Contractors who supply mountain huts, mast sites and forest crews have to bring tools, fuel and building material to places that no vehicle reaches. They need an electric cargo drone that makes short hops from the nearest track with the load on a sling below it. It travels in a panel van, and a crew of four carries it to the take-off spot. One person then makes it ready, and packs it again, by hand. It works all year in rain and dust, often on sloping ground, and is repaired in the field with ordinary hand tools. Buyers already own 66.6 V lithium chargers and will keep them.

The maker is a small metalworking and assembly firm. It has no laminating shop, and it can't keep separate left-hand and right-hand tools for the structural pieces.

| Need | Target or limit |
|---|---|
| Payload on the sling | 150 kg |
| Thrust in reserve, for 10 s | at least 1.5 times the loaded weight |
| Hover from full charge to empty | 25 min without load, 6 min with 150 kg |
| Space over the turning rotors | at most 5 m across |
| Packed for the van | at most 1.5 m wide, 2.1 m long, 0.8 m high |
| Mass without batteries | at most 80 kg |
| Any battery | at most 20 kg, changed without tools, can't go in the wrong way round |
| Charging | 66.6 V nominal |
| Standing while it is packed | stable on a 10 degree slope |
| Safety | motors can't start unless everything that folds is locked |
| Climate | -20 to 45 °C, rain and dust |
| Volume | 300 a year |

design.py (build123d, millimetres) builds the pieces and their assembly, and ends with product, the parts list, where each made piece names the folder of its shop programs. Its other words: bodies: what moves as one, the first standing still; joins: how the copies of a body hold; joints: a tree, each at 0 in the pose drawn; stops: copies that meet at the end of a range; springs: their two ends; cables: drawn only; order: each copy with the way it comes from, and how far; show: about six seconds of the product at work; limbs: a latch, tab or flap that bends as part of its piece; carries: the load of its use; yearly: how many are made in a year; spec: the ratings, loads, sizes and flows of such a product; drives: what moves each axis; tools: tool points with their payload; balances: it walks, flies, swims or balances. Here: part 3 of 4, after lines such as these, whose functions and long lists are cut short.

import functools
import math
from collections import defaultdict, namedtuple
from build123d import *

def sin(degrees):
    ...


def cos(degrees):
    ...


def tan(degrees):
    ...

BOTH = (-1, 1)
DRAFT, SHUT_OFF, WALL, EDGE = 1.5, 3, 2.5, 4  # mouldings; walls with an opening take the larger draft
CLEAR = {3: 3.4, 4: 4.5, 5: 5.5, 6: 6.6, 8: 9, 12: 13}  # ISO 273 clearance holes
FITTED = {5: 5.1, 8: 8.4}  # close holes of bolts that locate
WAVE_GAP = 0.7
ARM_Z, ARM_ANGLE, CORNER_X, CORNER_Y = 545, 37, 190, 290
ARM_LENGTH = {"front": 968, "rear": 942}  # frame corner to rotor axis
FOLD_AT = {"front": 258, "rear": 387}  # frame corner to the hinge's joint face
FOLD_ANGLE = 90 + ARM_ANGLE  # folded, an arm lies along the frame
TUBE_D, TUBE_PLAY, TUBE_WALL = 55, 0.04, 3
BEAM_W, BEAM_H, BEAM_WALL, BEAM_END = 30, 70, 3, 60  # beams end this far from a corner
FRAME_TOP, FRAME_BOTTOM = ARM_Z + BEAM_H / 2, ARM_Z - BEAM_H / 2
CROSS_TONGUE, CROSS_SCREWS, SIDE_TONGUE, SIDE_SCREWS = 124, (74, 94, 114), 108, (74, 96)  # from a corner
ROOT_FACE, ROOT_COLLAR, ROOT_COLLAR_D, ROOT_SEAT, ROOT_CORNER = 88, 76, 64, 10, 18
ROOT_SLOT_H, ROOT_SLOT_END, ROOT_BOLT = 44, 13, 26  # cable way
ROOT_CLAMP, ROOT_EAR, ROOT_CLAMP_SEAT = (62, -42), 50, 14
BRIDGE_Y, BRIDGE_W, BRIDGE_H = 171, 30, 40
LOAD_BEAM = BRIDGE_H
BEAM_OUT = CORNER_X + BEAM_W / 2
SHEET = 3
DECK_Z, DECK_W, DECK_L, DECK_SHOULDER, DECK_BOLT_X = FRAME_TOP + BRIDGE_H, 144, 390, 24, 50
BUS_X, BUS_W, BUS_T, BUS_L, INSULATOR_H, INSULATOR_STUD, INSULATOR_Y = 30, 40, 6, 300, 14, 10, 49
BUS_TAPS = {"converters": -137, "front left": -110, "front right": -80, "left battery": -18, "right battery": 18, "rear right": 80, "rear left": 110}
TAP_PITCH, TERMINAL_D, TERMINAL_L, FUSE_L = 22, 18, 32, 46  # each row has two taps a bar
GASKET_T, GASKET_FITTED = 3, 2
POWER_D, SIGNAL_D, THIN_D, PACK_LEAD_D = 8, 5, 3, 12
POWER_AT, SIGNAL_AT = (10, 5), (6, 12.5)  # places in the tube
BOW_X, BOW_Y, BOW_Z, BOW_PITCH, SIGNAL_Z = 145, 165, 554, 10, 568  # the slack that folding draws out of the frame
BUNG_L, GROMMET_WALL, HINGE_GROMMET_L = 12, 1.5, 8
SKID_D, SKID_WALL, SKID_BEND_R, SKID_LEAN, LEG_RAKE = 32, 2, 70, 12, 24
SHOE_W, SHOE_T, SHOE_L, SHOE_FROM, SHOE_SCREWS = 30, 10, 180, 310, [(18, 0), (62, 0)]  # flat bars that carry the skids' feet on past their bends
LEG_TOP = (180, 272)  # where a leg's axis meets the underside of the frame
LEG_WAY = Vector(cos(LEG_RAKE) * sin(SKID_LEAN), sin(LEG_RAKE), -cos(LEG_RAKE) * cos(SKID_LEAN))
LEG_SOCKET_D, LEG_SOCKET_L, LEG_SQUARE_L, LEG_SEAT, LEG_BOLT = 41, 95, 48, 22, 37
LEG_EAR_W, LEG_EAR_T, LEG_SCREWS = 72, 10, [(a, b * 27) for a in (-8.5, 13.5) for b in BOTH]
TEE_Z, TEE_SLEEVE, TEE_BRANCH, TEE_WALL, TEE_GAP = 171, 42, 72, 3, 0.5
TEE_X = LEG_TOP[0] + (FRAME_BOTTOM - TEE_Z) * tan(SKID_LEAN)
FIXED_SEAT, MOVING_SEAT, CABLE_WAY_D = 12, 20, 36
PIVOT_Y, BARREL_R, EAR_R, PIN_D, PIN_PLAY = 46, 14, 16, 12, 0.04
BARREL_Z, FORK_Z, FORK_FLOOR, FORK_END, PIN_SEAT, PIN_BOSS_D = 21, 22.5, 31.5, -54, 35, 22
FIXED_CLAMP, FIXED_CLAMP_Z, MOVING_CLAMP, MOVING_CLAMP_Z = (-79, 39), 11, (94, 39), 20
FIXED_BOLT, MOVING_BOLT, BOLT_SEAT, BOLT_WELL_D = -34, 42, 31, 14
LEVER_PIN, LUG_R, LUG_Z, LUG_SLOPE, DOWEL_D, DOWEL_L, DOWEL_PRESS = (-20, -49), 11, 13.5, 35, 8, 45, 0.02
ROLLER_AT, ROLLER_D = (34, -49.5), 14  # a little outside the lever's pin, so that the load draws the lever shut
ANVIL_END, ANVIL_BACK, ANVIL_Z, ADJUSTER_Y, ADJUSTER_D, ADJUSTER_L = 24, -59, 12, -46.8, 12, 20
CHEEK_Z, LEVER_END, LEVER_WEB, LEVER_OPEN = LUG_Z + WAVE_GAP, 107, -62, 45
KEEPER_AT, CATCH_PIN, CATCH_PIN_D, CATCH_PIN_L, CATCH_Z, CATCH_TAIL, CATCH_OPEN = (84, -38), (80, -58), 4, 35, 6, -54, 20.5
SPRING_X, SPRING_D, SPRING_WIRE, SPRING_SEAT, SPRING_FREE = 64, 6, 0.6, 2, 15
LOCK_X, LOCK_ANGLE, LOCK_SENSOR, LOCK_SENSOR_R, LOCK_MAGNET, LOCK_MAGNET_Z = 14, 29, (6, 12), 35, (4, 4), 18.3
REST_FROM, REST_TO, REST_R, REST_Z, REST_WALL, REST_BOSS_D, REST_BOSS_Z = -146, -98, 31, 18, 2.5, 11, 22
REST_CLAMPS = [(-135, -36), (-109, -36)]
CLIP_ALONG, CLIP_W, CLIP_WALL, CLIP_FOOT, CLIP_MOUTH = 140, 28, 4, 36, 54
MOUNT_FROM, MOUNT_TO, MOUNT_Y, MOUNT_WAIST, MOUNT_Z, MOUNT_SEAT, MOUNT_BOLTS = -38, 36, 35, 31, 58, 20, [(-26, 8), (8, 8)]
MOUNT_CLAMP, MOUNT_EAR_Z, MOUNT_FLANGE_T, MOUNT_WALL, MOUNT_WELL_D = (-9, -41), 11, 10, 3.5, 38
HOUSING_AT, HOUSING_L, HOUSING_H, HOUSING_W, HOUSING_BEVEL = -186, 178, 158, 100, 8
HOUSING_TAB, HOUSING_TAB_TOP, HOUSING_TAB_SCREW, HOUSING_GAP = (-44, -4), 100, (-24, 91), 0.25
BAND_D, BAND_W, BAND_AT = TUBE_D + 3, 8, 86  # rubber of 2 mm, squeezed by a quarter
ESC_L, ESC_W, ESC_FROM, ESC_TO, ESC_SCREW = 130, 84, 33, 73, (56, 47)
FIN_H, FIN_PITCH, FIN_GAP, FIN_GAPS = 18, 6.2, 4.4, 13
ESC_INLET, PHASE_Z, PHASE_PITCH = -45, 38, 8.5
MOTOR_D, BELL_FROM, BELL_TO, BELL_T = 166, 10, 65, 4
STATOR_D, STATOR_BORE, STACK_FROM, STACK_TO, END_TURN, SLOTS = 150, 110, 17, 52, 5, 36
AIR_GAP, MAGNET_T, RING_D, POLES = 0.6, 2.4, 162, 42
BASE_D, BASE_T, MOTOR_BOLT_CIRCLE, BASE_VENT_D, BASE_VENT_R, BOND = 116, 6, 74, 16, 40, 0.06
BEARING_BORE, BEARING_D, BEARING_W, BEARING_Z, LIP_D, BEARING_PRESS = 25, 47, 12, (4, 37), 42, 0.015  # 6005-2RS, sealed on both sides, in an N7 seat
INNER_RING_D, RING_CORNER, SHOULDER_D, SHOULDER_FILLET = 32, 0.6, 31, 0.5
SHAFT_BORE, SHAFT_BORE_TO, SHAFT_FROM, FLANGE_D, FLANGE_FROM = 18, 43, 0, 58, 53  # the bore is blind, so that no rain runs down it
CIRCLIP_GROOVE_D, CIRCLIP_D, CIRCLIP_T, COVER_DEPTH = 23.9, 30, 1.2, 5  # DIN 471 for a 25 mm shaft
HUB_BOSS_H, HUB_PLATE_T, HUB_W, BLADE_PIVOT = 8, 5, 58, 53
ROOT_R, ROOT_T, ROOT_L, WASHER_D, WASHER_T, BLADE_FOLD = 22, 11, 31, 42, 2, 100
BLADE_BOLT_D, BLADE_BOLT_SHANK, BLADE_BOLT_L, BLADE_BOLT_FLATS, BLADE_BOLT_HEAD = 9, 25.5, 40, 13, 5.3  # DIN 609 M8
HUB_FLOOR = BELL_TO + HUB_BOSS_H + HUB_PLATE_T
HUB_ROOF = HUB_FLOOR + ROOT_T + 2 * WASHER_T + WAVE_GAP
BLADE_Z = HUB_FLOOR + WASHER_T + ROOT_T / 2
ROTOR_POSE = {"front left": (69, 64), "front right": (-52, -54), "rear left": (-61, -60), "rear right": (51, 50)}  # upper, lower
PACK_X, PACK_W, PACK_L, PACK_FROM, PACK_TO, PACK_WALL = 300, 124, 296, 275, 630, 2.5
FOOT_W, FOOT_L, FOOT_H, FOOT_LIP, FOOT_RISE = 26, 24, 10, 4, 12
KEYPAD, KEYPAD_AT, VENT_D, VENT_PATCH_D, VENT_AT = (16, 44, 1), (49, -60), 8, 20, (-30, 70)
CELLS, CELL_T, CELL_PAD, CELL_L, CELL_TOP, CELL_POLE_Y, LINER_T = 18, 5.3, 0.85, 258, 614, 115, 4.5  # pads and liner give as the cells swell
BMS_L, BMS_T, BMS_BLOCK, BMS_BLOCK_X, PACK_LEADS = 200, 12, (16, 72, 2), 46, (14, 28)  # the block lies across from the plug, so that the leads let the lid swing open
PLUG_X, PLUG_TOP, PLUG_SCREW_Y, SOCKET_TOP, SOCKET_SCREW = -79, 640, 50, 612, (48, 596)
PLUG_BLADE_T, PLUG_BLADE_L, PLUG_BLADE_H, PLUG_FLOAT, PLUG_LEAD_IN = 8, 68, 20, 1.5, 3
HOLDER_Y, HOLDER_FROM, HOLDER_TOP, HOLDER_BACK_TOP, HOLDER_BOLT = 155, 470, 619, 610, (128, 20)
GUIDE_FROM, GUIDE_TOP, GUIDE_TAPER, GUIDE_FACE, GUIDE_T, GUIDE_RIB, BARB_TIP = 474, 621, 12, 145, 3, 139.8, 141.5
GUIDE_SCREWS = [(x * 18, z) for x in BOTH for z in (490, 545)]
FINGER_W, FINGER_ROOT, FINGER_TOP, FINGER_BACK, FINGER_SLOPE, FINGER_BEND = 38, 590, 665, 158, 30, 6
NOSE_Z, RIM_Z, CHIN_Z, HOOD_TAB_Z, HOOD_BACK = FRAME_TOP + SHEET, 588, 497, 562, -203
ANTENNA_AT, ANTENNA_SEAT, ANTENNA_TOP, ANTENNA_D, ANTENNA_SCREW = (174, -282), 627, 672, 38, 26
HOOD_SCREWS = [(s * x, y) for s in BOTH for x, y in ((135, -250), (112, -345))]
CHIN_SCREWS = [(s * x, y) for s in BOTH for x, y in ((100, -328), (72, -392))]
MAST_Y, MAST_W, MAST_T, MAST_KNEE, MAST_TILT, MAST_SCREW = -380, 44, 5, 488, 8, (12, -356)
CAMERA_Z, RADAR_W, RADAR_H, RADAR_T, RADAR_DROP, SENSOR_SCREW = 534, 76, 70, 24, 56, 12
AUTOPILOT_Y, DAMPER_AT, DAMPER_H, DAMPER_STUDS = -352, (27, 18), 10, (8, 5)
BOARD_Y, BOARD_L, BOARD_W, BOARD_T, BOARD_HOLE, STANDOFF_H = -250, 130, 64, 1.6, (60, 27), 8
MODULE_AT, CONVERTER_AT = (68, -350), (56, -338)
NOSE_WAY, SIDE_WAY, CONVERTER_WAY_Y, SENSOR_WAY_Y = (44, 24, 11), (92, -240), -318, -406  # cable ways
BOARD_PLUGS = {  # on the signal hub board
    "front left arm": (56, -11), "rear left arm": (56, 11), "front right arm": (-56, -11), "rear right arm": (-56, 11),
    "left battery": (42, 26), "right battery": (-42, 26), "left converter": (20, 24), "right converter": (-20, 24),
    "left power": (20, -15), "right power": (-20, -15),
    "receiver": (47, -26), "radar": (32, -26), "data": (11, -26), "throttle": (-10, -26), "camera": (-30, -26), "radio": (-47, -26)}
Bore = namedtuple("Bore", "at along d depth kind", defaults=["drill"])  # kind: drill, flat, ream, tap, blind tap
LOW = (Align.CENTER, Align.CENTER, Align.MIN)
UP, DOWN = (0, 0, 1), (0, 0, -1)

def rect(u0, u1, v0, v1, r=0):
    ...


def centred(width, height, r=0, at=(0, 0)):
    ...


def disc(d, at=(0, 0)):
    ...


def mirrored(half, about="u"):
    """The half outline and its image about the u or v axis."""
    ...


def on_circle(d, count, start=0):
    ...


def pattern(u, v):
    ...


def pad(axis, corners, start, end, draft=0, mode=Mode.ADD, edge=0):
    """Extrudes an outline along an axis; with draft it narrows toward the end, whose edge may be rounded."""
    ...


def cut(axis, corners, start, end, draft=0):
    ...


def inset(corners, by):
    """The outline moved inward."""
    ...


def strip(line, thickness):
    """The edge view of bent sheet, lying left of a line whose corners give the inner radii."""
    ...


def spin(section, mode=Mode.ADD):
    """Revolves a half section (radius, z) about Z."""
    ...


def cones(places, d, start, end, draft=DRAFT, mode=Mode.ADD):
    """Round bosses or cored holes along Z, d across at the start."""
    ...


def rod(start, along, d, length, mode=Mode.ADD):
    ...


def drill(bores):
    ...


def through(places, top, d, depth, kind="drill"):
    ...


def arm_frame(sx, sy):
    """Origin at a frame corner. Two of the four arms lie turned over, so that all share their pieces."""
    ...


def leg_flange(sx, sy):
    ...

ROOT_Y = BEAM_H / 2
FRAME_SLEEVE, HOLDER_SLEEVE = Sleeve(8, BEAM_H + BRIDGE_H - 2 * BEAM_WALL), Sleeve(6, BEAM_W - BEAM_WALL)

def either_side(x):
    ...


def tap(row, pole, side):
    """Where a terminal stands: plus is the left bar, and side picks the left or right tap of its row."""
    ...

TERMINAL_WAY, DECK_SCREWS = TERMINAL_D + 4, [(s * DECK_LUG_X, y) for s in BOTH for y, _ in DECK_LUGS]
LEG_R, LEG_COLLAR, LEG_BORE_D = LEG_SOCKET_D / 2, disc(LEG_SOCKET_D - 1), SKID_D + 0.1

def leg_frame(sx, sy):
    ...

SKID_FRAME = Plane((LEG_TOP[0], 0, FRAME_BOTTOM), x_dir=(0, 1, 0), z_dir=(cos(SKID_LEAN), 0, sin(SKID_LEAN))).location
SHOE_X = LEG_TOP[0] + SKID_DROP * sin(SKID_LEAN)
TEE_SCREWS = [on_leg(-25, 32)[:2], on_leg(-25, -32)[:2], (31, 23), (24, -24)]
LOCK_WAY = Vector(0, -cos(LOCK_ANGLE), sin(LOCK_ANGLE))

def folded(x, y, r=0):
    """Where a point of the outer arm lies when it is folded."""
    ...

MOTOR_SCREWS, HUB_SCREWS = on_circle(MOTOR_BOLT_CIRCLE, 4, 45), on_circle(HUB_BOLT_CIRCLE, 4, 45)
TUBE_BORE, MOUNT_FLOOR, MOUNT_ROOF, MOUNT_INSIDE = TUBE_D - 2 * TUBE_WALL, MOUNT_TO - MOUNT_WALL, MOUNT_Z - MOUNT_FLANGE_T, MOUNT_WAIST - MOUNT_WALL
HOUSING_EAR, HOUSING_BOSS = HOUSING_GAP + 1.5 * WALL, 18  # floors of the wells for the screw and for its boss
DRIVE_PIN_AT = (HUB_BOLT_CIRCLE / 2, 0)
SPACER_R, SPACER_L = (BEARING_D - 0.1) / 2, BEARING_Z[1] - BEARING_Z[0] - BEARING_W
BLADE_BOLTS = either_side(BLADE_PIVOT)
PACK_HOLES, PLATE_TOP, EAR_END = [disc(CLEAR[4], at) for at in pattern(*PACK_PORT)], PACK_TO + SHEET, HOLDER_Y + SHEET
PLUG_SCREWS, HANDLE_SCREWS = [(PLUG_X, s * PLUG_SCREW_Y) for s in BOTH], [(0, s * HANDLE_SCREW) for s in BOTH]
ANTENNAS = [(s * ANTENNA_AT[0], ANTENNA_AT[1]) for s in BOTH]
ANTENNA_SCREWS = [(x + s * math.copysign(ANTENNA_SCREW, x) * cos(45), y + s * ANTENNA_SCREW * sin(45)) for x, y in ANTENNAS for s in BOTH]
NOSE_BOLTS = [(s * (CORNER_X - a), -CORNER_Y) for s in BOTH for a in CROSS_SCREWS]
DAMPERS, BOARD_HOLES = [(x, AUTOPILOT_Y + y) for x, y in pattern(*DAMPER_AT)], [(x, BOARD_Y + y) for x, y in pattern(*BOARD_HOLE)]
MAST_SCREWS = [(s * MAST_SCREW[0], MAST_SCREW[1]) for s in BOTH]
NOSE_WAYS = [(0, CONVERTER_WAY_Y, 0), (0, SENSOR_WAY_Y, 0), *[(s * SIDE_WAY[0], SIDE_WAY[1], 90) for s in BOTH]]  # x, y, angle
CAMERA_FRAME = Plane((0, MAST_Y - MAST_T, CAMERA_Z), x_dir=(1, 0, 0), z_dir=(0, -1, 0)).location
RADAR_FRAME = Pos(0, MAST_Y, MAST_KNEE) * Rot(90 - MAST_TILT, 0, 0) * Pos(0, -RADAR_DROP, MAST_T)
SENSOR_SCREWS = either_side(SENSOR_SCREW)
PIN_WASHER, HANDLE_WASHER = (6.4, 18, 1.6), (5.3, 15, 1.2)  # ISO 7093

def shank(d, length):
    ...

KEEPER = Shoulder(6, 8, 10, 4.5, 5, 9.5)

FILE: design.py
def make_blade_bolt():
    r = BLADE_BOLT_D / 2 - 0.01
    with BuildPart() as bolt:
        pad("Z", on_circle(BLADE_BOLT_FLATS / cos(30), 6, 30), 0, BLADE_BOLT_HEAD)
        spin([(0, 0), (r, 0), (r, -BLADE_BOLT_SHANK), *[(x, z - BLADE_BOLT_SHANK) for x, z in shank(8, BLADE_BOLT_L - BLADE_BOLT_SHANK)]])
    return bolt.part


def make_inner_ring():
    with BuildPart() as ring:
        spin([(BEARING_BORE / 2, 0, RING_CORNER), (INNER_RING_D / 2, 0), (INNER_RING_D / 2, BEARING_W), (BEARING_BORE / 2, BEARING_W, RING_CORNER)])
    return ring.part


def make_circlip():
    with BuildPart() as clip:
        spin(rect(CIRCLIP_GROOVE_D / 2, CIRCLIP_D / 2, 0, CIRCLIP_T))
        cut("Z", rect(0, CIRCLIP_D, -1, 1), 0, CIRCLIP_T)
    return clip.part


def make_stator():
    yoke, tips = STATOR_BORE / 2 + 4.5, STATOR_D / 2 - 1.5
    with BuildPart() as stator:
        with BuildSketch(Plane.XY.offset(STACK_FROM)):
            Circle(STATOR_D / 2)
            Circle(STATOR_BORE / 2, mode=Mode.SUBTRACT)
            with PolarLocations(yoke, SLOTS, 180 / SLOTS):
                Rectangle(STATOR_D, 1.4, align=(Align.MIN, Align.CENTER), mode=Mode.SUBTRACT)
        extrude(amount=STACK_TO - STACK_FROM)
        with Locations((0, 0, STACK_FROM - END_TURN)), PolarLocations(yoke + 0.5, SLOTS):
            Box(tips - yoke - 1, 8.6, STACK_TO - STACK_FROM + 2 * END_TURN, align=(Align.MIN, Align.CENTER, Align.MIN))
    return stator.part


def make_magnet_ring():
    face = STATOR_D / 2 + AIR_GAP
    with BuildPart() as ring:
        with BuildSketch(Plane.XY.offset(STACK_FROM)):
            Circle(RING_D / 2)
            Circle(face, mode=Mode.SUBTRACT)
            with PolarLocations(face - 1, POLES):
                Rectangle(MAGNET_T + 1, 1.5, align=(Align.MIN, Align.CENTER), mode=Mode.SUBTRACT)
        extrude(amount=STACK_TO - STACK_FROM)
    return ring.part


def arm_tube(start, end, bores, slots=()):
    """Its supplier grinds it to size, cuts it and drills it. A clear outer ply of glass and sealed ends keep the carbon off the aluminium seats"""
    with BuildPart() as tube:
        pad("X", disc(TUBE_D - TUBE_PLAY), start, end)
        cut("X", disc(TUBE_D - 2 * TUBE_WALL), start, end)
        drill(bores)
        for slot in slots:
            cut("Z", slot, -TUBE_D, TUBE_D)
    return tube.part


def make_inner_tube(end):
    return arm_tube(ROOT_SEAT, FOLD_AT[end] - FIXED_SEAT, through([(ROOT_BOLT, 0), (FOLD_AT[end] + FIXED_BOLT, 0)], TUBE_D / 2, FITTED[5], TUBE_D))


TUBE_SLOT, TUBE_SLOT_AT = (40, 24, 11), HOUSING_AT + ESC_INLET + 4


def make_outer_tube(end):
    reach = ARM_LENGTH[end] - FOLD_AT[end]
    bores = [*through([(MOVING_BOLT, 0)], TUBE_D / 2, FITTED[5], TUBE_D), *[Bore((reach + x, TUBE_D / 2, z), (0, -1, 0), FITTED[5], TUBE_D) for x, z in MOUNT_BOLTS]]
    return arm_tube(MOVING_SEAT, reach + MOUNT_SEAT, bores, [centred(*TUBE_SLOT, (reach + TUBE_SLOT_AT, 0))])


def make_tube_grommet():
    """It lines the tube's slot, and its collar seals against the controller; the tube lies along X."""
    with BuildPart() as grommet:
        pad("Z", inset(centred(*TUBE_SLOT), -2), 0, ESC_FROM)
        cut("X", disc(TUBE_D - TUBE_PLAY), -TUBE_D, TUBE_D)
        pad("Z", centred(*TUBE_SLOT), 0, ESC_FROM)
        cut("Z", inset(centred(*TUBE_SLOT), GROMMET_WALL), 0, ESC_FROM)
        cut("X", disc(TUBE_BORE - 2 * GROMMET_WALL), -TUBE_D, TUBE_D)
    return grommet.part


def make_plate_grommet(opening):
    with BuildPart() as grommet:
        pad("Z", centred(*opening), 0, SHEET)
        pad("Z", inset(centred(*opening), -2), SHEET, SHEET + GROMMET_WALL)
        cut("Z", inset(centred(*opening), GROMMET_WALL), 0, SHEET + GROMMET_WALL)
    return grommet.part


def make_lead_bung():
    """Slit to each hole, it goes on behind the leads' plugs. It grips them in the outer tube's mouth, so that folding doesn't pull on the controllers."""
    with BuildPart() as bung:
        pad("X", disc(TUBE_BORE), -BUNG_L / 2, BUNG_L / 2)
        for d, (y, z) in [(SIGNAL_D, SIGNAL_AT), *((POWER_D, at) for at in pattern(*POWER_AT))]:
            cut("X", disc(d, (y, z)), -BUNG_L / 2, BUNG_L / 2)
            cut("X", rect(*sorted((y, math.copysign(TUBE_BORE, y))), z - 0.2, z + 0.2), -BUNG_L / 2, BUNG_L / 2)
    return bung.part


CLIP_FLOOR = 3


def make_arm_clip():
    """Its foot stands on z = 0; the tube lies along X."""
    with BuildPart() as clip:
        pad("X", disc(TUBE_D + 2 * CLIP_WALL, (0, CLIP_FOOT)), -CLIP_W / 2, CLIP_W / 2)
        pad("X", disc(TUBE_D + 3 * CLIP_WALL, (0, CLIP_FOOT)), -CLIP_W / 4, CLIP_W / 4)
        pad("X", rect(-14, 14, 0, 14), -CLIP_W / 2, CLIP_W / 2)
        cut("X", disc(TUBE_D - TUBE_PLAY, (0, CLIP_FOOT)), -CLIP_W / 2, CLIP_W / 2)
        cut("X", mirrored([(CLIP_MOUTH / 2 - 1, CLIP_FOOT + 4), (TUBE_D / 2 + 2 * CLIP_WALL, CLIP_FOOT + 13), (TUBE_D, 2 * CLIP_FOOT)], "v"), -CLIP_W / 2, CLIP_W / 2)
        drill([Bore((0, 0, 0), UP, CLEAR[5], CLIP_FLOOR), Bore((0, 0, CLIP_FLOOR), UP, 11, 12)])
    return clip.part


ESC_HOLES = [Bore((a * ESC_SCREW[0], b * ESC_W / 2, ESC_SCREW[1]), (0, -b, 0), 4, 9) for a in BOTH for b in BOTH]


def make_speed_controller():
    with BuildPart() as esc:
        pad("Z", centred(ESC_L, ESC_W, 5), ESC_FROM, ESC_TO)
        with Locations((0, 0, ESC_TO - FIN_H)), GridLocations(0, FIN_PITCH, 1, FIN_GAPS):
            Box(ESC_L, FIN_GAP, FIN_H, align=LOW, mode=Mode.SUBTRACT)
        drill(ESC_HOLES)
    return esc.part


HOOK_STUD_L, HOOK_CASE = LOAD_BEAM + 18, (40, 46, 46)
HOOK_DROP = HOOK_CASE[2] + 94
HOOK_PIVOT, HOOK_PIN_D, HOOK_EYE_R, HOOK_T, HOOK_PLAY, CLEVIS_W = 25, 10, 11, 12, 0.2, 24


def make_hook_swivel():
    """The stud, and the clevis in which the hook swings into line with its sling."""
    floor = HOOK_EYE_R + 1 - HOOK_PIVOT
    with BuildPart() as swivel:
        spin([(0, HOOK_STUD_L), (6, HOOK_STUD_L), (6, 0), (16, 0), (16, floor), (0, floor)])
        pad("X", [(-10, floor), (10, floor), (10, -HOOK_PIVOT - 10, 10), (-10, -HOOK_PIVOT - 10, 10)], -CLEVIS_W / 2, CLEVIS_W / 2)
        cut("X", rect(-20, 20, -2 * HOOK_PIVOT, floor), -HOOK_T / 2 - HOOK_PLAY, HOOK_T / 2 + HOOK_PLAY)
        rod((-CLEVIS_W / 2, 0, -HOOK_PIVOT), (1, 0, 0), HOOK_PIN_D, CLEVIS_W)
    return swivel.part


def make_cargo_hook():
    """The case over its throat holds the release with its receiver and battery."""
    half, top, low = HOOK_T / 2, HOOK_EYE_R - HOOK_PIVOT, -HOOK_CASE[2]
    with BuildPart() as hook:
        pad("X", mirrored([(HOOK_EYE_R, top, HOOK_EYE_R), (HOOK_EYE_R, low - 38, 10), (30, low - 66, 20), (30, low - 108, 24)], "v"), -half, half)
        cut("X", [(0, low - 46, 4), (18, low - 72, 12), (18, -HOOK_DROP, 14), (-18, -HOOK_DROP, 14), (-18, low - 72, 12)], -half, half)
        rod((-half, 0, -HOOK_PIVOT), (1, 0, 0), HOOK_PIN_D + HOOK_PLAY, HOOK_T, Mode.SUBTRACT)
        for s in BOTH:  # the gate is thinner than the hook
            cut("X", [(-4, low - 44), (-20, low - 68), (-40, low - 68), (-24, low - 44)], s * 2, s * half)
        pad("Z", centred(*HOOK_CASE[:2], 6), -HOOK_PIVOT - 14, low - HOOK_PIVOT - 14)
    return hook.part


def make_insulator():
    with BuildPart() as insulator:
        pad("Z", on_circle(20, 6), 0, INSULATOR_H)
        rod((0, 0, 0), DOWN, 5, INSULATOR_STUD)
        rod((0, 0, INSULATOR_H), DOWN, 5, 8, Mode.SUBTRACT)
    return insulator.part


def make_terminal(length):
    with BuildPart() as terminal:
        spin([(0, BUS_T), (4, BUS_T), (4, 0), (TERMINAL_D / 2, 0), (TERMINAL_D / 2, -length), (0, -length)])
    return terminal.part


SOCKET_FACE = BEAM_OUT + SHEET - PACK_X
SOCKET_HOLES = [Bore((SOCKET_FACE, s * SOCKET_SCREW[0], SOCKET_SCREW[1]), (1, 0, 0), 5, 12) for s in BOTH]


def make_battery_socket():
    """Its slot is too narrow for a finger, and drains below. The blade lies between sprung contacts, which give with the pack's play."""
    contact, wall = PLUG_BLADE_T / 2, PLUG_BLADE_T / 2 + PLUG_FLOAT
    half = [(wall + PLUG_LEAD_IN, 0), (wall, 5), (wall, 7), (contact, 10), (contact, 16), (wall, 19), (wall, SOCKET_TOP - FRAME_TOP)]
    with BuildPart() as socket:
        pad("Z", rect(SOCKET_FACE, 2 * PLUG_X - SOCKET_FACE, -56, 56, 2), FRAME_TOP, SOCKET_TOP)
        cut("Y", [(PLUG_X + x, SOCKET_TOP - down) for x, down in mirrored(half, "v")], -PLUG_BLADE_L / 2 - PLUG_FLOAT, PLUG_BLADE_L / 2 + PLUG_FLOAT)
        drill(SOCKET_HOLES)
    return socket.part

def make_battery_plug():
    blade, shoulder, tip = centred(PLUG_BLADE_T, PLUG_BLADE_L, 2.5, (PLUG_X, 0)), SOCKET_TOP + 1.5, SOCKET_TOP - PLUG_BLADE_H
    with BuildPart() as plug:
        pad("Z", centred(20, 2 * PLUG_SCREW_Y + 14, 4, (PLUG_X, 0)), PLUG_TOP - 4, PLUG_TOP)
        pad("Z", centred(20, 80, 2, (PLUG_X, 0)), shoulder, PLUG_TOP + 10)
        pad("Z", blade, tip + PLUG_LEAD_IN, shoulder)
        pad("Z", blade, tip + PLUG_LEAD_IN, tip, 30)
        drill(through(PLUG_SCREWS, PLUG_TOP, CLEAR[4], 4))
    return plug.part


CELL_FLOOR, CELL_TAPS_X = PACK_FROM + LINER_T, 34


def make_cell_stack():
    with BuildPart() as stack:
        with Locations((0, 0, CELL_FLOOR)):
            Box((CELLS - 1) * (CELL_T + CELL_PAD), CELL_L - 8, CELL_TOP - CELL_FLOOR - 6, align=LOW)
            with GridLocations(CELL_T + CELL_PAD, 0, CELLS, 1):
                Box(CELL_T, CELL_L, CELL_TOP - CELL_FLOOR, align=LOW)
        for x, s in ((0, -1), (0, 1), (CELL_TAPS_X, 1)):  # the two poles, and the header of the cells' taps and thermistors
            pad("Z", centred(28, 10, 0, (x, s * (CELL_POLE_Y + 5))), CELL_TOP - 6, CELL_TOP + BMS_T)
    return stack.part


def make_cell_liner():
    half = PACK_W / 2 - PACK_WALL
    with BuildPart() as liner:
        pad("Y", strip([(-half, CELL_TOP), (-half, PACK_FROM), (half, PACK_FROM), (half, CELL_TOP)], LINER_T), -CELL_L / 2, CELL_L / 2)
    return liner.part


def make_battery_manager():
    with BuildPart() as bms:
        pad("Z", centred(108, BMS_L, 4), CELL_TOP, CELL_TOP + BMS_T)
        pad("Z", centred(*BMS_BLOCK, (BMS_BLOCK_X, 0)), CELL_TOP + BMS_T, PLUG_TOP + 10)
    return bms.part


def make_keypad():
    width, length, thick = KEYPAD
    with BuildPart() as keypad:
        pad("Z", centred(width, length, 3), 0, thick)
        cones([(0, -13)], 11, thick, thick + 0.6, 45)
        cones([(0, 5.5 * k) for k in range(4)], 3, thick, thick + 0.3, 45)
    return keypad.part


def make_battery_foot():
    """Its top is z = 0, and its lip, on +X, guards the pack's corner."""
    with BuildPart() as foot:
        pad("Z", centred(FOOT_W, FOOT_L, 3), -FOOT_H, 0)
        pad("Z", rect(FOOT_W / 2 - FOOT_LIP, FOOT_W / 2, 3 - FOOT_L / 2, FOOT_L / 2 - 3), 0, FOOT_RISE)
        drill(through([(0, 0)], 0, 16, FOOT_H))
    return foot.part


def make_case(length, width, height, bores=()):
    """A cased electronic unit standing on z = 0."""
    corner = min(4, width / 6)
    with BuildPart() as case:
        pad("Z", centred(length, width, corner), 0, height)
        chamfer(case.edges().group_by(Axis.Z)[-1], 0.375 * corner)
        drill(bores)
    return case.part


AUTOPILOT, MODULE, CONVERTER, CAMERA = (72, 54, 22), (40, 56, 18), (44, 36, 22), (80, 34, 36)
AUTOPILOT_HOLES = [Bore((x, y, 0), UP, 3, 6) for x, y in pattern(*DAMPER_AT)]
SENSOR_HOLES = [Bore((x, y, 0), UP, 4, 9) for x, y in SENSOR_SCREWS]


def make_camera():
    with BuildPart() as camera:
        add(make_case(*CAMERA, SENSOR_HOLES))
        cones([(0, 0)], 24, CAMERA[2], CAMERA[2] + 14, 5)
        cones([(s * 27, 0) for s in BOTH], 16, CAMERA[2], CAMERA[2] + 6, 5)
    return camera.part


def make_damper():
    low, high = -DAMPER_STUDS[0], DAMPER_H + DAMPER_STUDS[1]
    with BuildPart() as damper:
        spin([(0, low), (1.5, low), (1.5, 0), (5, 0), (4, DAMPER_H / 2), (5, DAMPER_H), (1.5, DAMPER_H), (1.5, high), (0, high)])
    return damper.part


def make_antenna():
    high = ANTENNA_TOP - ANTENNA_SEAT
    with BuildPart() as antenna:
        spin([(0, high), (ANTENNA_D / 2, high, 4), (ANTENNA_D / 2 + 0.5, 12), (ANTENNA_D / 2 + 2, 9), (ANTENNA_D / 2 + 2, 0), (4, 0), (4, -10), (0, -10)])
        pad("Z", centred(2 * ANTENNA_SCREW + 12, 18, 6), 0, 3)
        drill(through([(s * ANTENNA_SCREW, 0) for s in BOTH], 3, CLEAR[4], 3))
    return antenna.part


# ---------------------------------------------------------------- places, in the order of assembly
PLACES, BODIES = defaultdict(list), {"frame": []}
ORDER, JOINS, JOINTS, STOPS, LIMBS, SPRINGS, DRIVES, CABLES = ([] for _ in range(8))
CORNERS = {"front left": (1, -1), "front right": (-1, -1), "rear left": (1, 1), "rear right": (-1, 1)}
SIDES = {"left": Location(), "right": Rot(0, 0, 180)}
OVER = Rot(180, 0, 0)


def xyz(vector):
    return [round(v, 4) for v in vector]


def point(frame, *local):
    return xyz((frame * Pos(*local)).position)


def way(frame, *local):
    return xyz((frame * Pos(*local)).position - frame.position)


def seat(frame, at, along=UP):
    """A place whose Z points out of the work."""
    return frame * Plane(at, z_dir=along).location


def place(piece, where, body="frame"):
    PLACES[piece].append(where)
    copy = f"{piece}-{len(PLACES[piece])}"
    BODIES.setdefault(body, []).append(copy)
    return copy


def fit(steps, piece, places, body="frame", come=UP, travel=40):
    """Places copies and adds their step; they come from the way given in the first one's own axes."""
    single = isinstance(places, Location)
    places = [places] if single else places
    names = [place(piece, where, body) for where in places]
    steps.append({"put": names, "from": way(places[0], *come), "travel": travel})
    return names[0] if single else names


def screws(steps, piece, frame, spots, z, body="frame", along=UP, travel=40):
    return fit(steps, piece, [seat(frame, (x, y, z), along) for x, y in spots], body, travel=travel)


def bolts(steps, piece, size, frame, spots, top, grip, body="frame"):
    """Screws from the frame's +Z with their lock nuts."""
    screws(steps, piece, frame, spots, top, body, travel=grip + 20)
    screws(steps, f"Lock nut M{size}", frame, spots, top - grip, body, DOWN, 15)


def bring(steps, name, group, come, travel):
    steps += [{"group": name, "steps": group}, {"put": [f"@{name}"], "from": come, "travel": travel}]


def hinge(name, on, frame, at, axis, **more):
    JOINTS.append({"name": name, "type": "hinge", "on": on, "moves": name, "at": point(frame, *at), "axis": way(frame, *axis), **more})


def cable(d, finish, *corners):
    """Corners are (body, point), each rounded with a radius of over three diameters, or (body, point, direction) on a curve."""
    points = [Vector(corner[1]) for corner in corners]
    legs = [(b - a).normalized() for a, b in zip(points, points[1:])]
    course = [[corners[0][0], xyz(points[0]), xyz(legs[0])]]
    for (body, _, *heading), here, a, b in zip(corners[1:], points[1:], legs, legs[1:]):
        reach = 0 if heading else 3.2 * d * tan(a.get_angle(b) / 2)
        course += [[body, xyz(here - a * reach), xyz(a)], [body, xyz(here + b * reach), xyz(b)]] if reach > 1 else [[body, xyz(here), *(heading or [xyz(b)])]]
    CABLES.append({"d": d, "finish": finish, "through": course + [[corners[-1][0], xyz(points[-1]), xyz(legs[-1])]]})


def on(body, frame, *locals_):
    return [(body, point(frame, *p)) for p in locals_]


WORLD, LENGTHWISE = Location(), Rot(0, 0, 90)


def build_frame():
    """The tongues are bedded in epoxy, so that nothing slips, and screwed from both faces."""
    ends, roots = {}, {}
    for sy in BOTH:
        steps = ends[sy] = []
        beam = fit(steps, "Cross beam", Pos(0, sy * CORNER_Y, ARM_Z))
        for sx in (1, -1):
            roots[sx, sy] = place("Root socket", arm_frame(sx, sy))
            steps.append({"put": [roots[sx, sy]], "from": [sx, 0, 0], "travel": 80})
            JOINS.append([roots[sx, sy], beam, "glue"])
        spots = [(sx * (CORNER_X - a), sy * CORNER_Y) for sx in BOTH for a in CROSS_SCREWS]
        screws(steps, "Beam screw, thread lock", WORLD, spots, FRAME_BOTTOM, along=DOWN)
        if sy > 0:
            screws(steps, "Beam screw, thread lock", WORLD, spots, FRAME_TOP)
    ORDER.extend(ends[-1])
    beams = fit(ORDER, "Side beam", [side * Pos(CORNER_X, 0, ARM_Z) * LENGTHWISE for side in SIDES.values()], come=(1, 0, 0), travel=60)
    JOINS.extend([roots[sx, sy], beam, "glue"] for sx, beam in zip((1, -1), beams) for sy in BOTH)
    bring(ORDER, "rear of frame", ends[1], [0, 1, 0], 60)
    spots = [at for a in SIDE_SCREWS for at in pattern(CORNER_X, CORNER_Y - a)]
    screws(ORDER, "Beam screw, thread lock", WORLD, spots, FRAME_TOP)
    screws(ORDER, "Beam screw, thread lock", WORLD, spots, FRAME_BOTTOM, along=DOWN)
    screws(ORDER, "Frame sleeve", WORLD, pattern(CORNER_X, BRIDGE_Y), FRAME_BOTTOM + BEAM_WALL, travel=80)
    fit(ORDER, "Bridge", [Pos(0, s * BRIDGE_Y, FRAME_TOP + BRIDGE_H / 2) for s in BOTH], travel=50)
    bolts(ORDER, "Frame bolt", 8, WORLD, pattern(CORNER_X, BRIDGE_Y), DECK_Z, BRIDGE_H + BEAM_H)
    screws(ORDER, "Frame sleeve", WORLD, either_side(CORNER_X), FRAME_TOP - BEAM_WALL, along=DOWN, travel=80)
    fit(ORDER, "Load beam", Pos(0, 0, FRAME_BOTTOM - LOAD_BEAM / 2), come=DOWN, travel=50)
    bolts(ORDER, "Frame bolt", 8, WORLD, either_side(CORNER_X), FRAME_TOP, BEAM_H + LOAD_BEAM)
    screws(ORDER, "Hook sleeve", WORLD, [(0, 0)], FRAME_BOTTOM - BEAM_WALL, along=DOWN, travel=50)
    hanger = Pos(0, 0, FRAME_BOTTOM - LOAD_BEAM)
    ORDER.append({"put": [place("Hook swivel", hanger), place("Cargo hook", hanger, "cargo hook")], "from": [0, 0, -1], "travel": 70})
    hinge("cargo hook", "frame", hanger, (0, 0, -HOOK_PIVOT), (1, 0, 0), slack=True)
    fit(ORDER, "Lock nut M12", Pos(0, 0, FRAME_BOTTOM), travel=25)


def build_holder(side):
    frame, steps, latch = SIDES[side], [], f"{side} battery's latch"
    pack = frame * Pos(PACK_X, 0, 0)
    holder = fit(steps, "Battery holder", frame)
    for s, piece in ((1, "Key guide"), (-1, "Battery guide")):
        where = pack * Plane((0, 0, 0), x_dir=(s, 0, 0), z_dir=(0, -s, 0)).location
        guide = fit(steps, piece, where)
        screws(steps, "Short cover screw", where, GUIDE_SCREWS, -EAR_END, along=DOWN)
    LIMBS.append({"name": latch, "of": guide, "box": [[-FINGER_W / 2 - 2, FINGER_ROOT + 3, -FINGER_BACK - 1], [FINGER_W / 2 + 2, FINGER_TOP + 1, 1 - BARB_TIP]],
                  "at": point(where, 0, FINGER_ROOT + 3, -GUIDE_FACE - GUIDE_T / 2), "axis": way(where, -1, 0, 0), "range": [0, FINGER_BEND]})
    fit(steps, "Battery socket", pack, come=(1, 0, 0))
    fit(steps, "Socket screw, nylon patch", [seat(pack, Vector(b.at) - Vector(SHEET, 0, 0), (-1, 0, 0)) for b in SOCKET_HOLES])
    wall = frame * Plane((BEAM_OUT + SHEET, 0, ARM_Z), x_dir=(0, 1, 0), z_dir=(1, 0, 0)).location
    screws(ORDER, "Holder sleeve", wall, pattern(*HOLDER_BOLT), -SHEET - HOLDER_SLEEVE.length)
    bring(ORDER, f"{side} holder", steps, way(frame, 1, 0, 0), 40)
    bolts(ORDER, "Holder bolt", 6, wall, pattern(*HOLDER_BOLT), 0, SHEET + BEAM_W)
    return holder, latch


BUS_Z = DECK_Z + SHEET + INSULATOR_H


def build_deck():
    steps, top = [], DECK_Z + SHEET
    plate = fit(steps, "Deck plate", Pos(0, 0, DECK_Z))
    JOINS.append([fit(steps, "Deck gasket", Pos(0, 0, top)), plate, "glue"])
    screws(steps, "Bus insulator", WORLD, pattern(BUS_X, INSULATOR_Y), top)
    screws(steps, "Lock nut M5", WORLD, pattern(BUS_X, INSULATOR_Y), DECK_Z, along=DOWN, travel=15)
    fit(steps, "Bus bar", [Pos(s * BUS_X, 0, BUS_Z + BUS_T / 2) * LENGTHWISE for s in BOTH])
    screws(steps, "Bus screw, thread lock", WORLD, pattern(BUS_X, INSULATOR_Y), BUS_Z + BUS_T)
    fuses = {"Fused terminal": ["converters"], "Motor fuse": list(CORNERS)}  # on the plus bar
    for piece, rows in fuses.items():
        fit(steps, piece, [Pos(*tap(row, 1, side), BUS_Z) for row in rows for side in BOTH], come=DOWN)
    fit(steps, "Power terminal", [Pos(*tap(row, pole, side), BUS_Z) for row in BUS_TAPS for pole in BOTH for side in BOTH if pole < 0 or row.endswith("battery")], come=DOWN)
    screws(ORDER, "Deck sleeve", WORLD, pattern(DECK_BOLT_X, BRIDGE_Y), FRAME_TOP + BEAM_WALL, travel=50)
    bring(ORDER, "deck", steps, list(UP), 40)
    bolts(ORDER, "Deck bolt", 5, WORLD, pattern(DECK_BOLT_X, BRIDGE_Y), top, SHEET + BRIDGE_H)
    fit(ORDER, "Deck cover", Pos(0, 0, top + GASKET_FITTED))
    screws(ORDER, "Cover screw", WORLD, DECK_SCREWS, DECK_Z, along=DOWN)


def build_gear():
    skids = {}
    for side, sx in (("left", 1), ("right", -1)):
        steps = []
        skids[sx] = fit(steps, "Skid", SIDES[side] * SKID_FRAME)
        for sy in BOTH:
            fit(steps, "Leg socket", leg_frame(sx, sy), travel=85)
            bolts(steps, "Leg bolt", 6, leg_frame(sx, sy) * Pos(0, 0, -LEG_BOLT) * Rot(0, 90, 0), [(0, 0)], LEG_R, LEG_SOCKET_D)
        fit(steps, "Skid shoe", [Pos(sx * SHOE_X, sy * SHOE_FROM, 0) * Rot(0, 0, sy * 90) for sy in BOTH], come=DOWN)
        screws(steps, "Shoe screw, thread lock", WORLD, [(sx * SHOE_X, sy * (SHOE_FROM + a)) for sy in BOTH for a, _ in SHOE_SCREWS], SHOE_T + SKID_D, travel=60)
        bring(ORDER, f"{side} skid", steps, list(DOWN), 40)
        for sy in BOTH:
            screws(ORDER, "Leg screw, thread lock", leg_flange(sx, sy), LEG_SCREWS, -LEG_EAR_T, along=DOWN, travel=30)
    for sy in BOTH:
        y = sy * (LEG_TOP[1] + (FRAME_BOTTOM - TEE_Z) * LEG_WAY.Y / -LEG_WAY.Z)
        bar = fit(ORDER, "Cross bar", Pos(0, y, TEE_Z), come=(0, sy, 0))
        for sx in BOTH:
            inward, up_leg = Vector(-sx, 0, 0), Vector(-sx * LEG_WAY.X, -sy * LEG_WAY.Y, -LEG_WAY.Z)
            tee = Plane((sx * TEE_X, y, TEE_Z), x_dir=inward, z_dir=inward.cross(up_leg)).location
            halves = fit(ORDER, "Tee body", tee * OVER), fit(ORDER, "Tee cap", tee)
            screws(ORDER, "Cover screw", tee, TEE_SCREWS, TEE_GAP + TEE_WALL)
            JOINS.extend([half, tube, "clamp"] for half in halves for tube in (skids[sx], bar))


def build_latch(steps, name, joint, moving, fixed):
    """The lever is a hook on the fixed socket. Its roller rides over the adjuster's point, draws the arm home as tight as that is set, and drops in behind it.
    A sprung catch keeps the lever shut, and two wave washers keep it where it is left open. It comes with the outer arm; the steps that then pin it to its lug are returned."""
    arm, lever, catch, group, pinning = f"{name} arm", f"{name} lever", f"{name} catch", [], []
    keeper = fit(steps, "Keeper, thread lock", seat(joint, (KEEPER_AT[0], KEEPER_AT[1] - KEEPER.length, 0), (0, -1, 0)), arm)
    handle = fit(group, "Latch lever", joint, lever)
    fit(group, "Latch roller", joint * Pos(*ROLLER_AT), lever, (0, 1, 0))
    JOINS.append([fit(group, "Latch pin", joint * Pos(*ROLLER_AT, -DOWEL_L / 2), lever, travel=50), handle, "press"])
    spring = fit(group, "Catch spring", seat(joint, (SPRING_X, LEVER_WEB - SPRING_SEAT, 0), (0, 1, 0)), lever)
    trigger = fit(group, "Safety catch", joint, catch, (0, 1, 0))
    JOINS.append([fit(group, "Catch pin", joint * Pos(*CATCH_PIN, -CATCH_PIN_L / 2), lever, travel=50), handle, "press"])
    JOINS.append([fit(group, "Lock magnet", seat(joint, (LOCK_X, -39.2 - LOCK_MAGNET[1], LOCK_MAGNET_Z), (0, 1, 0)), lever, travel=15), handle, "glue"])
    steps += [{"group": lever, "steps": group}, {"put": [f"@{lever}"], "path": [way(joint, -2.4, 0, 0), way(joint, 0, -45, 0)]}]
    fit(steps, "Latch adjuster, thread lock", seat(joint, (ROLLER_AT[0] - ROLLER_D / 2 - ADJUSTER_L, ADJUSTER_Y, 0), (-1, 0, 0)), arm, travel=50)
    pivot = joint * Pos(*LEVER_PIN)
    fit(pinning, "Lever wave washer", [pivot * half * Pos(0, 0, LUG_Z) for half in (Location(), OVER)], lever, (-1, 0, 0), 25)
    JOINS.append([fit(pinning, "Latch pin", pivot * Pos(0, 0, -DOWEL_L / 2), lever, travel=50), handle, "press"])
    hinge(lever, "frame", joint, (*LEVER_PIN, 0), DOWN, range=[0, LEVER_OPEN], after={catch: CATCH_OPEN}, holds_by=[trigger, keeper])
    hinge(catch, lever, joint, (*CATCH_PIN, 0), UP, range=[0, CATCH_OPEN])
    STOPS.extend({"joint": j, "at": at, "between": pair} for j, at, pair in (
        (lever, 0, [handle, moving]), (lever, LEVER_OPEN, [handle, fixed]), (catch, 0, [trigger, handle]), (catch, CATCH_OPEN, [trigger, handle])))
    SPRINGS.append({"copy": spring, "from": [lever, point(joint, SPRING_X, LEVER_WEB - SPRING_SEAT, 0)], "to": [catch, point(joint, SPRING_X, CATCH_TAIL + SPRING_SEAT, 0)]})
    return pinning


def build_controllers(steps, name, tip, bands):
    """Each controller's own leads are fed down through the tube's slot as it is set on its grommet; the covers then close on both."""
    arm, housing, covers = f"{name} arm", tip * Pos(HOUSING_AT, 0, 0), []
    near, far = housing * Rot(90, 0, 0), housing * Rot(-90, 0, 0)
    for half in (housing, housing * OVER):
        fit(steps, "Speed controller", half, arm)
    for half in (near, far):
        covers.append(fit(steps, "Controller cover", half, arm, travel=60))
        screws(steps, "Controller screw, nylon patch", half, pattern(*ESC_SCREW), ESC_W / 2 + WALL, arm)
    for half in (near, far):
        screws(steps, "Cover screw", half, [HOUSING_TAB_SCREW], HOUSING_EAR, arm, travel=65)
    JOINS.extend([cover, band, "clamp"] for cover in covers for band in bands)


def build_motor(rotor, arm, stand, angle):
    spun, core, spindle, cup = stand * Rot(0, 0, angle), [], [], []
    base = fit(core, "Motor base", stand, arm)
    inner = []
    for z in BEARING_Z[::-1]:
        rings = place("Bearing outer ring", stand * Pos(0, 0, z), arm), place("Bearing inner ring", spun * Pos(0, 0, z), rotor)
        core.append({"put": list(rings), "from": way(stand, *DOWN), "travel": 50})
        JOINS.append([rings[0], base, "press"])
        inner.append(rings[1])
        if z == BEARING_Z[1]:
            fit(core, "Bearing spacer", stand * Pos(0, 0, z - SPACER_L), arm, DOWN)
            fit(core, "Shaft spacer", spun * Pos(0, 0, z - SPACER_L), rotor, DOWN)
    shaft = fit(spindle, "Motor shaft", spun, rotor)
    JOINS.append([fit(spindle, "Drive pin", spun * Pos(*DRIVE_PIN_AT, FLANGE_FROM), rotor), shaft, "press"])
    bring(core, f"{rotor}'s shaft", spindle, way(stand, *UP), 55)
    JOINS.extend([ring, shaft, "press"] for ring in inner)
    JOINS.append([fit(core, "Circlip", spun * Pos(0, 0, BEARING_Z[0] - CIRCLIP_T), rotor, DOWN), shaft, "snap"])
    JOINS.append([fit(core, "Bearing cover", stand, arm, DOWN), base, "press"])
    stator = fit(core, "Stator", stand, arm, travel=85)
    JOINS.append([stator, base, "glue"])
    bring(ORDER, f"{rotor}'s stator", core, way(stand, *UP), 20)
    screws(ORDER, "Motor screw, thread lock", stand, MOTOR_SCREWS, BASE_T, arm, travel=70)
    bell = fit(cup, "Motor bell", spun, rotor)
    magnets = fit(cup, "Magnet ring", spun, rotor, DOWN, 45)
    JOINS.append([magnets, bell, "glue"])
    bring(ORDER, f"{rotor}'s bell", cup, way(stand, *UP), 85)
    return spun, [stator, magnets]


def build_propeller(rotor, spun, hand, upright):
    steps, roots = [], [spun * Rot(0, 0, half) * Pos(BLADE_PIVOT, 0, 0) for half in (0, 180)]
    hub = fit(steps, "Propeller hub", spun, rotor)
    fit(steps, "Blade bolt", [root * Pos(0, 0, HUB_FLOOR - HUB_PLATE_T) * OVER for root in roots], rotor, travel=45)
    washers = fit(steps, "Friction washer", [root * Pos(0, 0, HUB_FLOOR) for root in roots], rotor)
    fit(steps, "Pivot sleeve", [root * Pos(0, 0, HUB_FLOOR) for root in roots], rotor)
    for number, root, washer in zip((1, 2), roots, washers):
        name = f"{rotor} blade {number}"
        blade = fit(steps, f"{hand} blade", root * Pos(0, 0, BLADE_Z) * (Location() if upright else OVER), name, UP if upright else DOWN)
        hinge(name, rotor, root, (0, 0, BLADE_Z), UP if upright else DOWN, range=[-BLADE_FOLD, BLADE_FOLD], holds_by=[washer, blade])
        STOPS.extend({"joint": name, "at": s * BLADE_FOLD, "between": [blade, hub]} for s in BOTH)
    fit(steps, "Friction washer", [root * Pos(0, 0, BLADE_Z + ROOT_T / 2) for root in roots], rotor)
    fit(steps, "Blade wave washer", [root * Pos(0, 0, HUB_ROOF - WAVE_GAP) for root in roots], rotor)
    fit(steps, "Hub plate", spun * Pos(0, 0, HUB_ROOF), rotor)
    screws(steps, "Lock nut M8", spun, BLADE_BOLTS, HUB_ROOF + HUB_PLATE_T, rotor)
    bring(ORDER, f"{rotor}'s propeller", steps, way(spun, *UP), 40)
    screws(ORDER, "Hub screw, thread lock", spun, HUB_SCREWS, HUB_ROOF + HUB_PLATE_T, rotor, travel=55)


# Each rotor lifts when it turns the way of its hand, seen from above; its controller is set to that direction.
# It turns against the other rotor on its arm and against its neighbours, so that the torques cancel on each arm. Half of the blades are mirrored for this
HANDS = {"front left": ("CW", "CCW"), "front right": ("CCW", "CW"), "rear left": ("CCW", "CW"), "rear right": ("CW", "CCW")}  # upper, lower
SPIN, GATHERED = {}, {}


def build_arm(name):
    sx, sy = CORNERS[name]
    end, arm, steps, outer = name.split()[0], f"{name} arm", [], []
    root = arm_frame(sx, sy)
    joint, tip = root * Pos(FOLD_AT[end], 0, 0), root * Pos(ARM_LENGTH[end], 0, 0)
    upright, over = (OVER, -1) if sx == sy else (Location(), 1)
    outward, inward = (1, 0, 0), (-1, 0, 0)

    inner_tube = fit(steps, f"{end.title()} inner tube", root)
    fixed = fit(steps, "Fixed socket", joint, come=outward, travel=80)
    bolts(steps, "Socket bolt", 5, joint * upright, [(FIXED_BOLT, 0)], BOLT_SEAT, 2 * BOLT_SEAT)
    JOINS.append([fit(steps, "Hinge grommet", seat(joint, (-HINGE_GROMMET_L, 0, 0), outward), travel=25), fixed, "press"])
    screws(steps, "Clamp screw, thread lock", joint, [FIXED_CLAMP], FIXED_CLAMP_Z, travel=50)
    rest = fit(steps, "Arm rest", joint, come=inward, travel=FOLD_AT[end] + REST_TO)
    bolts(steps, "Rest bolt", 5, joint, REST_CLAMPS, REST_BOSS_Z, 2 * REST_BOSS_Z)
    foot = joint * Pos(*folded(CLIP_ALONG, CLIP_FOOT)[:2]) * Rot(0, 0, FOLD_ANGLE) * Rot(90, 0, 0)
    clip = fit(steps, "Arm clip", foot)
    screws(steps, "Socket screw, nylon patch", foot, [(0, 0)], CLIP_FLOOR, travel=60)

    outer_tube = fit(outer, f"{end.title()} outer tube", joint, arm)
    JOINS.append([fit(outer, "Lead bung", joint * Pos(MOVING_SEAT + BUNG_L / 2, 0, 0), arm, inward, 20), outer_tube, "press"])
    moving = fit(outer, "Moving socket", joint, arm, inward, 85)
    bolts(outer, "Socket bolt", 5, joint * upright, [(MOVING_BOLT, 0)], BOLT_SEAT, 2 * BOLT_SEAT, arm)
    screws(outer, "Moving clamp screw, thread lock", joint, [MOVING_CLAMP], MOVING_CLAMP_Z, arm, travel=50)
    sensor = seat(joint, Vector(LOCK_X, 0, 0) + LOCK_WAY * (LOCK_SENSOR_R - LOCK_SENSOR[1]), LOCK_WAY)
    JOINS.append([fit(outer, "Lock sensor", sensor, arm, travel=20), moving, "glue"])  # the magnet is over it only with the arm home and the lever shut
    for half in (Location(), OVER):
        JOINS.append([fit(outer, "Hinge bush", joint * Pos(0, PIVOT_Y, 0) * half * Pos(0, 0, BARREL_Z), arm), moving, "press"])
    JOINS.append([fit(outer, "Hinge grommet", seat(joint, (HINGE_GROMMET_L, 0, 0), inward), arm, travel=25), moving, "press"])
    bands = fit(outer, "Housing band", [seat(tip, (HOUSING_AT + s * BAND_AT - BAND_W / 2, 0, 0), outward) for s in BOTH], arm, travel=320)
    linings = [fit(outer, "Tube grommet", tip * Pos(TUBE_SLOT_AT, 0, 0) * half, arm) for half in (Location(), OVER)]
    JOINS.extend([rubber, outer_tube, "press"] for rubber in bands + linings)
    mount = fit(outer, "Motor mount", tip, arm, outward, 70)
    bolts(outer, "Socket bolt", 5, tip * Rot(90, 0, 0), MOUNT_BOLTS, MOUNT_WAIST, 2 * MOUNT_WAIST, arm)
    screws(outer, "Clamp screw, thread lock", tip, [MOUNT_CLAMP], MOUNT_EAR_Z, arm)
    build_controllers(outer, name, tip, bands)
    pinning = build_latch(outer, name, joint, moving, fixed)
    bring(steps, f"{name} outer arm", outer, way(joint, *outward), 70)
    knuckle, before_folding = joint * Pos(0, PIVOT_Y, 0) * upright, {f"{name} lever": LEVER_OPEN}
    fit(steps, "Hinge pin", knuckle * Pos(0, 0, PIN_SEAT), travel=90)
    fit(steps, "Pin washer", knuckle * OVER * Pos(0, 0, PIN_SEAT))
    fit(steps, "Pin screw, thread lock", knuckle * OVER * Pos(0, 0, PIN_SEAT + PIN_WASHER[2]))
    hinge(arm, "frame", joint, (0, PIVOT_Y, 0), UP, range=[0, FOLD_ANGLE], after=before_folding)  # only the latch locks it; the blades are gathered by hand
    STOPS.extend([{"joint": arm, "at": 0, "between": [moving, fixed]}, {"joint": arm, "at": FOLD_ANGLE, "between": [outer_tube, clip]}])
    steps += pinning

    bring(ORDER, arm, steps, way(root, *outward), 90)
    bolts(ORDER, "Cross bolt", 5, root * upright, [(ROOT_BOLT, 0)], ROOT_Y, BEAM_H)
    screws(ORDER, "Root clamp screw, thread lock", root, [ROOT_CLAMP], ROOT_CLAMP_SEAT, travel=55)
    socket = f"Root socket-{list(CORNERS).index(name) + 1}"
    JOINS.extend([holder, tube, "clamp"] for holder, tube in ((socket, inner_tube), (fixed, inner_tube), (rest, inner_tube), (moving, outer_tube), (mount, outer_tube)))

    heading = math.degrees(math.atan2(sy * sin(ARM_ANGLE), sx * cos(ARM_ANGLE)))
    for storey, s, pose, hand in zip(("upper", "lower"), (1, -1), ROTOR_POSE[name], HANDS[name]):
        rotor, half = f"{name} {storey} rotor", tip * upright * (Location() if s > 0 else OVER)
        spun, motor = build_motor(rotor, arm, half * Pos(0, 0, MOUNT_Z), s * (pose - heading))
        hinge(rotor, arm, spun, (0, 0, BELL_TO), (0, 0, s))
        build_propeller(rotor, spun, hand, s > 0)
        DRIVES.append({"joint": rotor, "by": motor, "rated": 35, "peak": 57, "speed": 2400 * 6})  # at sea level the propeller takes 30 N m at 1700 rpm and 52 at 2200; only thin air allows 2400
        SPIN[rotor] = 1 if hand == "CCW" else -1
        turn = (heading - pose) % 180 - 90 - 2 * sx * sy  # how far the hub is from standing across the arm, clear of the battery
        swing = 90 * round(sin(pose + turn - heading))
        for k, inward_swing in ((1, swing), (2, -swing)):
            along_arm, past_end = (max(1 - BLADE_FOLD, min(turn + angle, BLADE_FOLD - 1)) for angle in (inward_swing, -inward_swing))
            GATHERED[f"{rotor} blade {k}"] = along_arm if end == "front" else past_end
            if sx > 0 or k == 2:  # these would meet the frame or a neighbour
                before_folding[f"{rotor} blade {k}"] = along_arm
        for k in (-1, 0, 1):
            lead = [(HOUSING_AT + ESC_L / 2, k * PHASE_PITCH, PHASE_Z), (-66, k * PHASE_PITCH, PHASE_Z), (-66, k * 11.5, MOUNT_Z + STACK_FROM - END_TURN)]
            cable(POWER_D, "black rubber", *on(arm, half, *lead))

    wire_arm(name, root, joint)


def wire_arm(name, root, joint):
    """Gripped in the outer tube, the leads run straight through hinge and inner tube, and slide there; their slack is a bow in the open frame."""
    (sx, sy), end, arm = CORNERS[name], name.split()[0], f"{name} arm"
    inlet, fold, row = ARM_LENGTH[end] + HOUSING_AT + ESC_INLET, FOLD_AT[end], BUS_TAPS[name]

    def bow(y, z):
        return on("frame", WORLD, (sx * BOW_X, y, z), (sx * BOW_X, sy * BOW_Y, z))

    def through_arm(y, z, end_x, end_y, s):
        return [*on("frame", root, (-110, y, z), (fold - FIXED_SEAT, y, z)), *on(arm, root, (fold + MOVING_SEAT, y, z), (inlet - 56, y, z), (end_x, end_y, z), (end_x, end_y, s * ESC_FROM))]

    for pole, colour, length in ((1, "red rubber", FUSE_L), (-1, "black rubber", TERMINAL_L)):
        for s in BOTH:
            at, level = tap(name, pole, s), BOW_Z - BOW_PITCH * (1.5 - sx * (pole + s / 2))  # the nearest tap's lead lies highest
            cable(POWER_D, colour, *on("frame", WORLD, (*at, BUS_Z - length), (*at, level)), *bow(row, level), *through_arm(pole * POWER_AT[0], s * POWER_AT[1], inlet, pole * 4.5, s))

    def from_hub(x, y):
        lift = (sx * (SIDE_WAY[0] + x), SIDE_WAY[1] + sy * 12)
        return [*from_board(f"{name} arm", lift, LOOP_Z + x), *on("frame", WORLD, (*lift, SIGNAL_Z), (sx * (80 + x), sy * y, SIGNAL_Z))]

    cable(SIGNAL_D, "grey rubber", *from_hub(0, 110), *bow(sy * 110, SIGNAL_Z), *through_arm(*SIGNAL_AT, inlet + 13, 0, 1))
    cable(SIGNAL_D, "grey rubber", *on(arm, root, *[(inlet + 19, 0, s * ESC_FROM) for s in BOTH]))
    beside, lock = (-SIGNAL_AT[0], SIGNAL_AT[1]), Vector(LOCK_X, 0, 0) + LOCK_WAY * (LOCK_SENSOR_R - LOCK_SENSOR[1])
    cable(THIN_D, "grey rubber", *from_hub(6, 118), *bow(sy * 118, SIGNAL_Z + 6), *on("frame", root, (-110, *beside), (fold - 40, *beside)),
          *on(arm, joint, tuple(lock - LOCK_WAY * 21), tuple(lock)))


BOARD_Z = NOSE_Z + STANDOFF_H
LOOP_Z = 620  # height of the leads over the hub board


def from_board(plug, toward, z=LOOP_Z):
    x, y = BOARD_PLUGS[plug]
    return on("frame", WORLD, (x, BOARD_Y + y, BOARD_Z + BOARD_T), (x, BOARD_Y + y, z), (*toward, z))

def build_nose():
    steps, group = [], []
    plate = fit(steps, "Nose plate", Pos(0, 0, FRAME_TOP))
    JOINS.extend([post, plate, "press"] for post in fit(steps, "Board standoff", [Pos(x, y, FRAME_TOP) for x, y in BOARD_HOLES], come=DOWN))
    JOINS.extend([nut, plate, "press"] for nut in screws(steps, "Clinch nut", WORLD, CHIN_SCREWS + MAST_SCREWS, NOSE_Z))
    JOINS.extend([ring, plate, "press"] for ring in fit(steps, "Nose grommet", [Pos(x, y, FRAME_TOP) * Rot(0, 0, angle) for x, y, angle in NOSE_WAYS]))
    fit(steps, "Signal hub board", Pos(0, BOARD_Y, BOARD_Z))
    screws(steps, "Board screw", WORLD, BOARD_HOLES, BOARD_Z + BOARD_T)
    fit(group, "Flight controller", Pos(0, AUTOPILOT_Y, NOSE_Z + DAMPER_H))
    fit(group, "Damper", [Pos(x, y, NOSE_Z) for x, y in DAMPERS], come=DOWN)
    bring(steps, "flight controller", group, list(UP), 20)
    screws(steps, "Lock nut M3", WORLD, DAMPERS, FRAME_TOP, along=DOWN, travel=15)
    for piece, s in (("RTK receiver", 1), ("Radio", -1)):
        JOINS.append([fit(steps, piece, Pos(s * MODULE_AT[0], MODULE_AT[1], NOSE_Z)), plate, "glue"])
        JOINS.append([fit(steps, "Converter", Pos(s * CONVERTER_AT[0], CONVERTER_AT[1], FRAME_TOP) * OVER), plate, "glue"])
    fit(steps, "Sensor bracket", WORLD, come=DOWN)
    screws(steps, "Unit screw, thread lock", WORLD, MAST_SCREWS, FRAME_TOP - MAST_T, along=DOWN)
    for piece, where in (("Camera", CAMERA_FRAME), ("Radar", RADAR_FRAME)):
        fit(steps, piece, where)
        screws(steps, "Unit screw, thread lock", where, SENSOR_SCREWS, -MAST_T, along=DOWN)
    bring(ORDER, "nose", steps, [0, -1, 1], 40)
    screws(ORDER, "Nose screw, thread lock", WORLD, NOSE_BOLTS, NOSE_Z)
    group = []
    fit(group, "Hood", WORLD)
    fit(group, "RTK antenna", [Pos(x, y, ANTENNA_SEAT) * Rot(0, 0, math.copysign(45, x)) for x, y in ANTENNAS])
    screws(group, "Short cover screw", WORLD, ANTENNA_SCREWS, ANTENNA_SEAT + 3)
    bring(ORDER, "hood", group, list(UP), 80)
    screws(ORDER, "Cover screw", WORLD, HOOD_SCREWS, FRAME_TOP, along=DOWN)
    fit(ORDER, "Chin", WORLD, come=DOWN, travel=200)
    screws(ORDER, "Chin screw, nylon patch", WORLD, CHIN_SCREWS, FRAME_TOP - WALL, along=DOWN, travel=100)

    def thin(*corners, finish="grey rubber"):
        cable(THIN_D, finish, *[c if isinstance(c[0], str) else ("frame", c) for c in corners])

    for plug, x in (("left power", 21), ("data", 7), ("throttle", -7), ("right power", -21)):
        thin(*from_board(plug, (x, AUTOPILOT_Y + 14), 634), (x, AUTOPILOT_Y + 14, NOSE_Z + DAMPER_H + AUTOPILOT[2]))
    for s, side, module, sensor in ((1, "left", "receiver", "radar"), (-1, "right", "radio", "camera")):
        top, (x, y) = NOSE_Z + MODULE[2], MODULE_AT
        for core, finish in ((0, "grey rubber"), (-4 * s, "black rubber")):
            lead = [*from_board(module, (s * (x - 8), y + 16)), ("frame", (s * (x - 8), y + 16, top))]
            thin(*[(u + core, v, w) for _, (u, v, w) in lead], finish=finish)
        mast = (s * ANTENNA_AT[0], ANTENNA_AT[1])
        near = [(100, -318, 598), (95, -335, 596), (x + MODULE[0] / 2, -340, 595)]
        far = [(-100, -312, 598), (20, -304, 598), (58, -304, 595), (58, y + MODULE[1] / 2, 595)]
        thin((*mast, ANTENNA_SEAT - 10), (*mast, 598), *(near if s > 0 else far), finish="black rubber")
        well = (s * 5, CONVERTER_WAY_Y)
        thin(*from_board(f"{side} converter", well, 626), (*well, 568), (s * (CONVERTER_AT[0] - CONVERTER[0] / 2), CONVERTER_AT[1] + 8, 568))
        for pole, colour, length in ((1, "red rubber", FUSE_L), (-1, "black rubber", TERMINAL_L)):
            at, x = tap("converters", pole, s), s * CONVERTER_AT[0] + 4 * pole
            thin((*at, BUS_Z - length), (*at, 570), (s * 70 + 3 * pole, -200, 570), (s * 86 + 2 * pole, -240, 570), (s * 86 + 2 * pole, -240, 606),
                 (s * 76 + 2 * pole, -300, 606), (s * (12 + 2 * pole), -320, 606), (s * (12 + 2 * pole), -320, 546), (x, -335, 546), (x, -335, FRAME_TOP - CONVERTER[2]), finish=colour)
        drop = (s * 12, SENSOR_WAY_Y)
        end = [(*drop, CAMERA_Z + CAMERA[1] / 2)] if sensor == "camera" else [(*drop, 566), (45, -400, 560), (45, -396, 500), (30, -394, 488), point(RADAR_FRAME, 30, RADAR_H / 2, RADAR_T / 2)]
        thin(*from_board(sensor, drop, 628), *end)
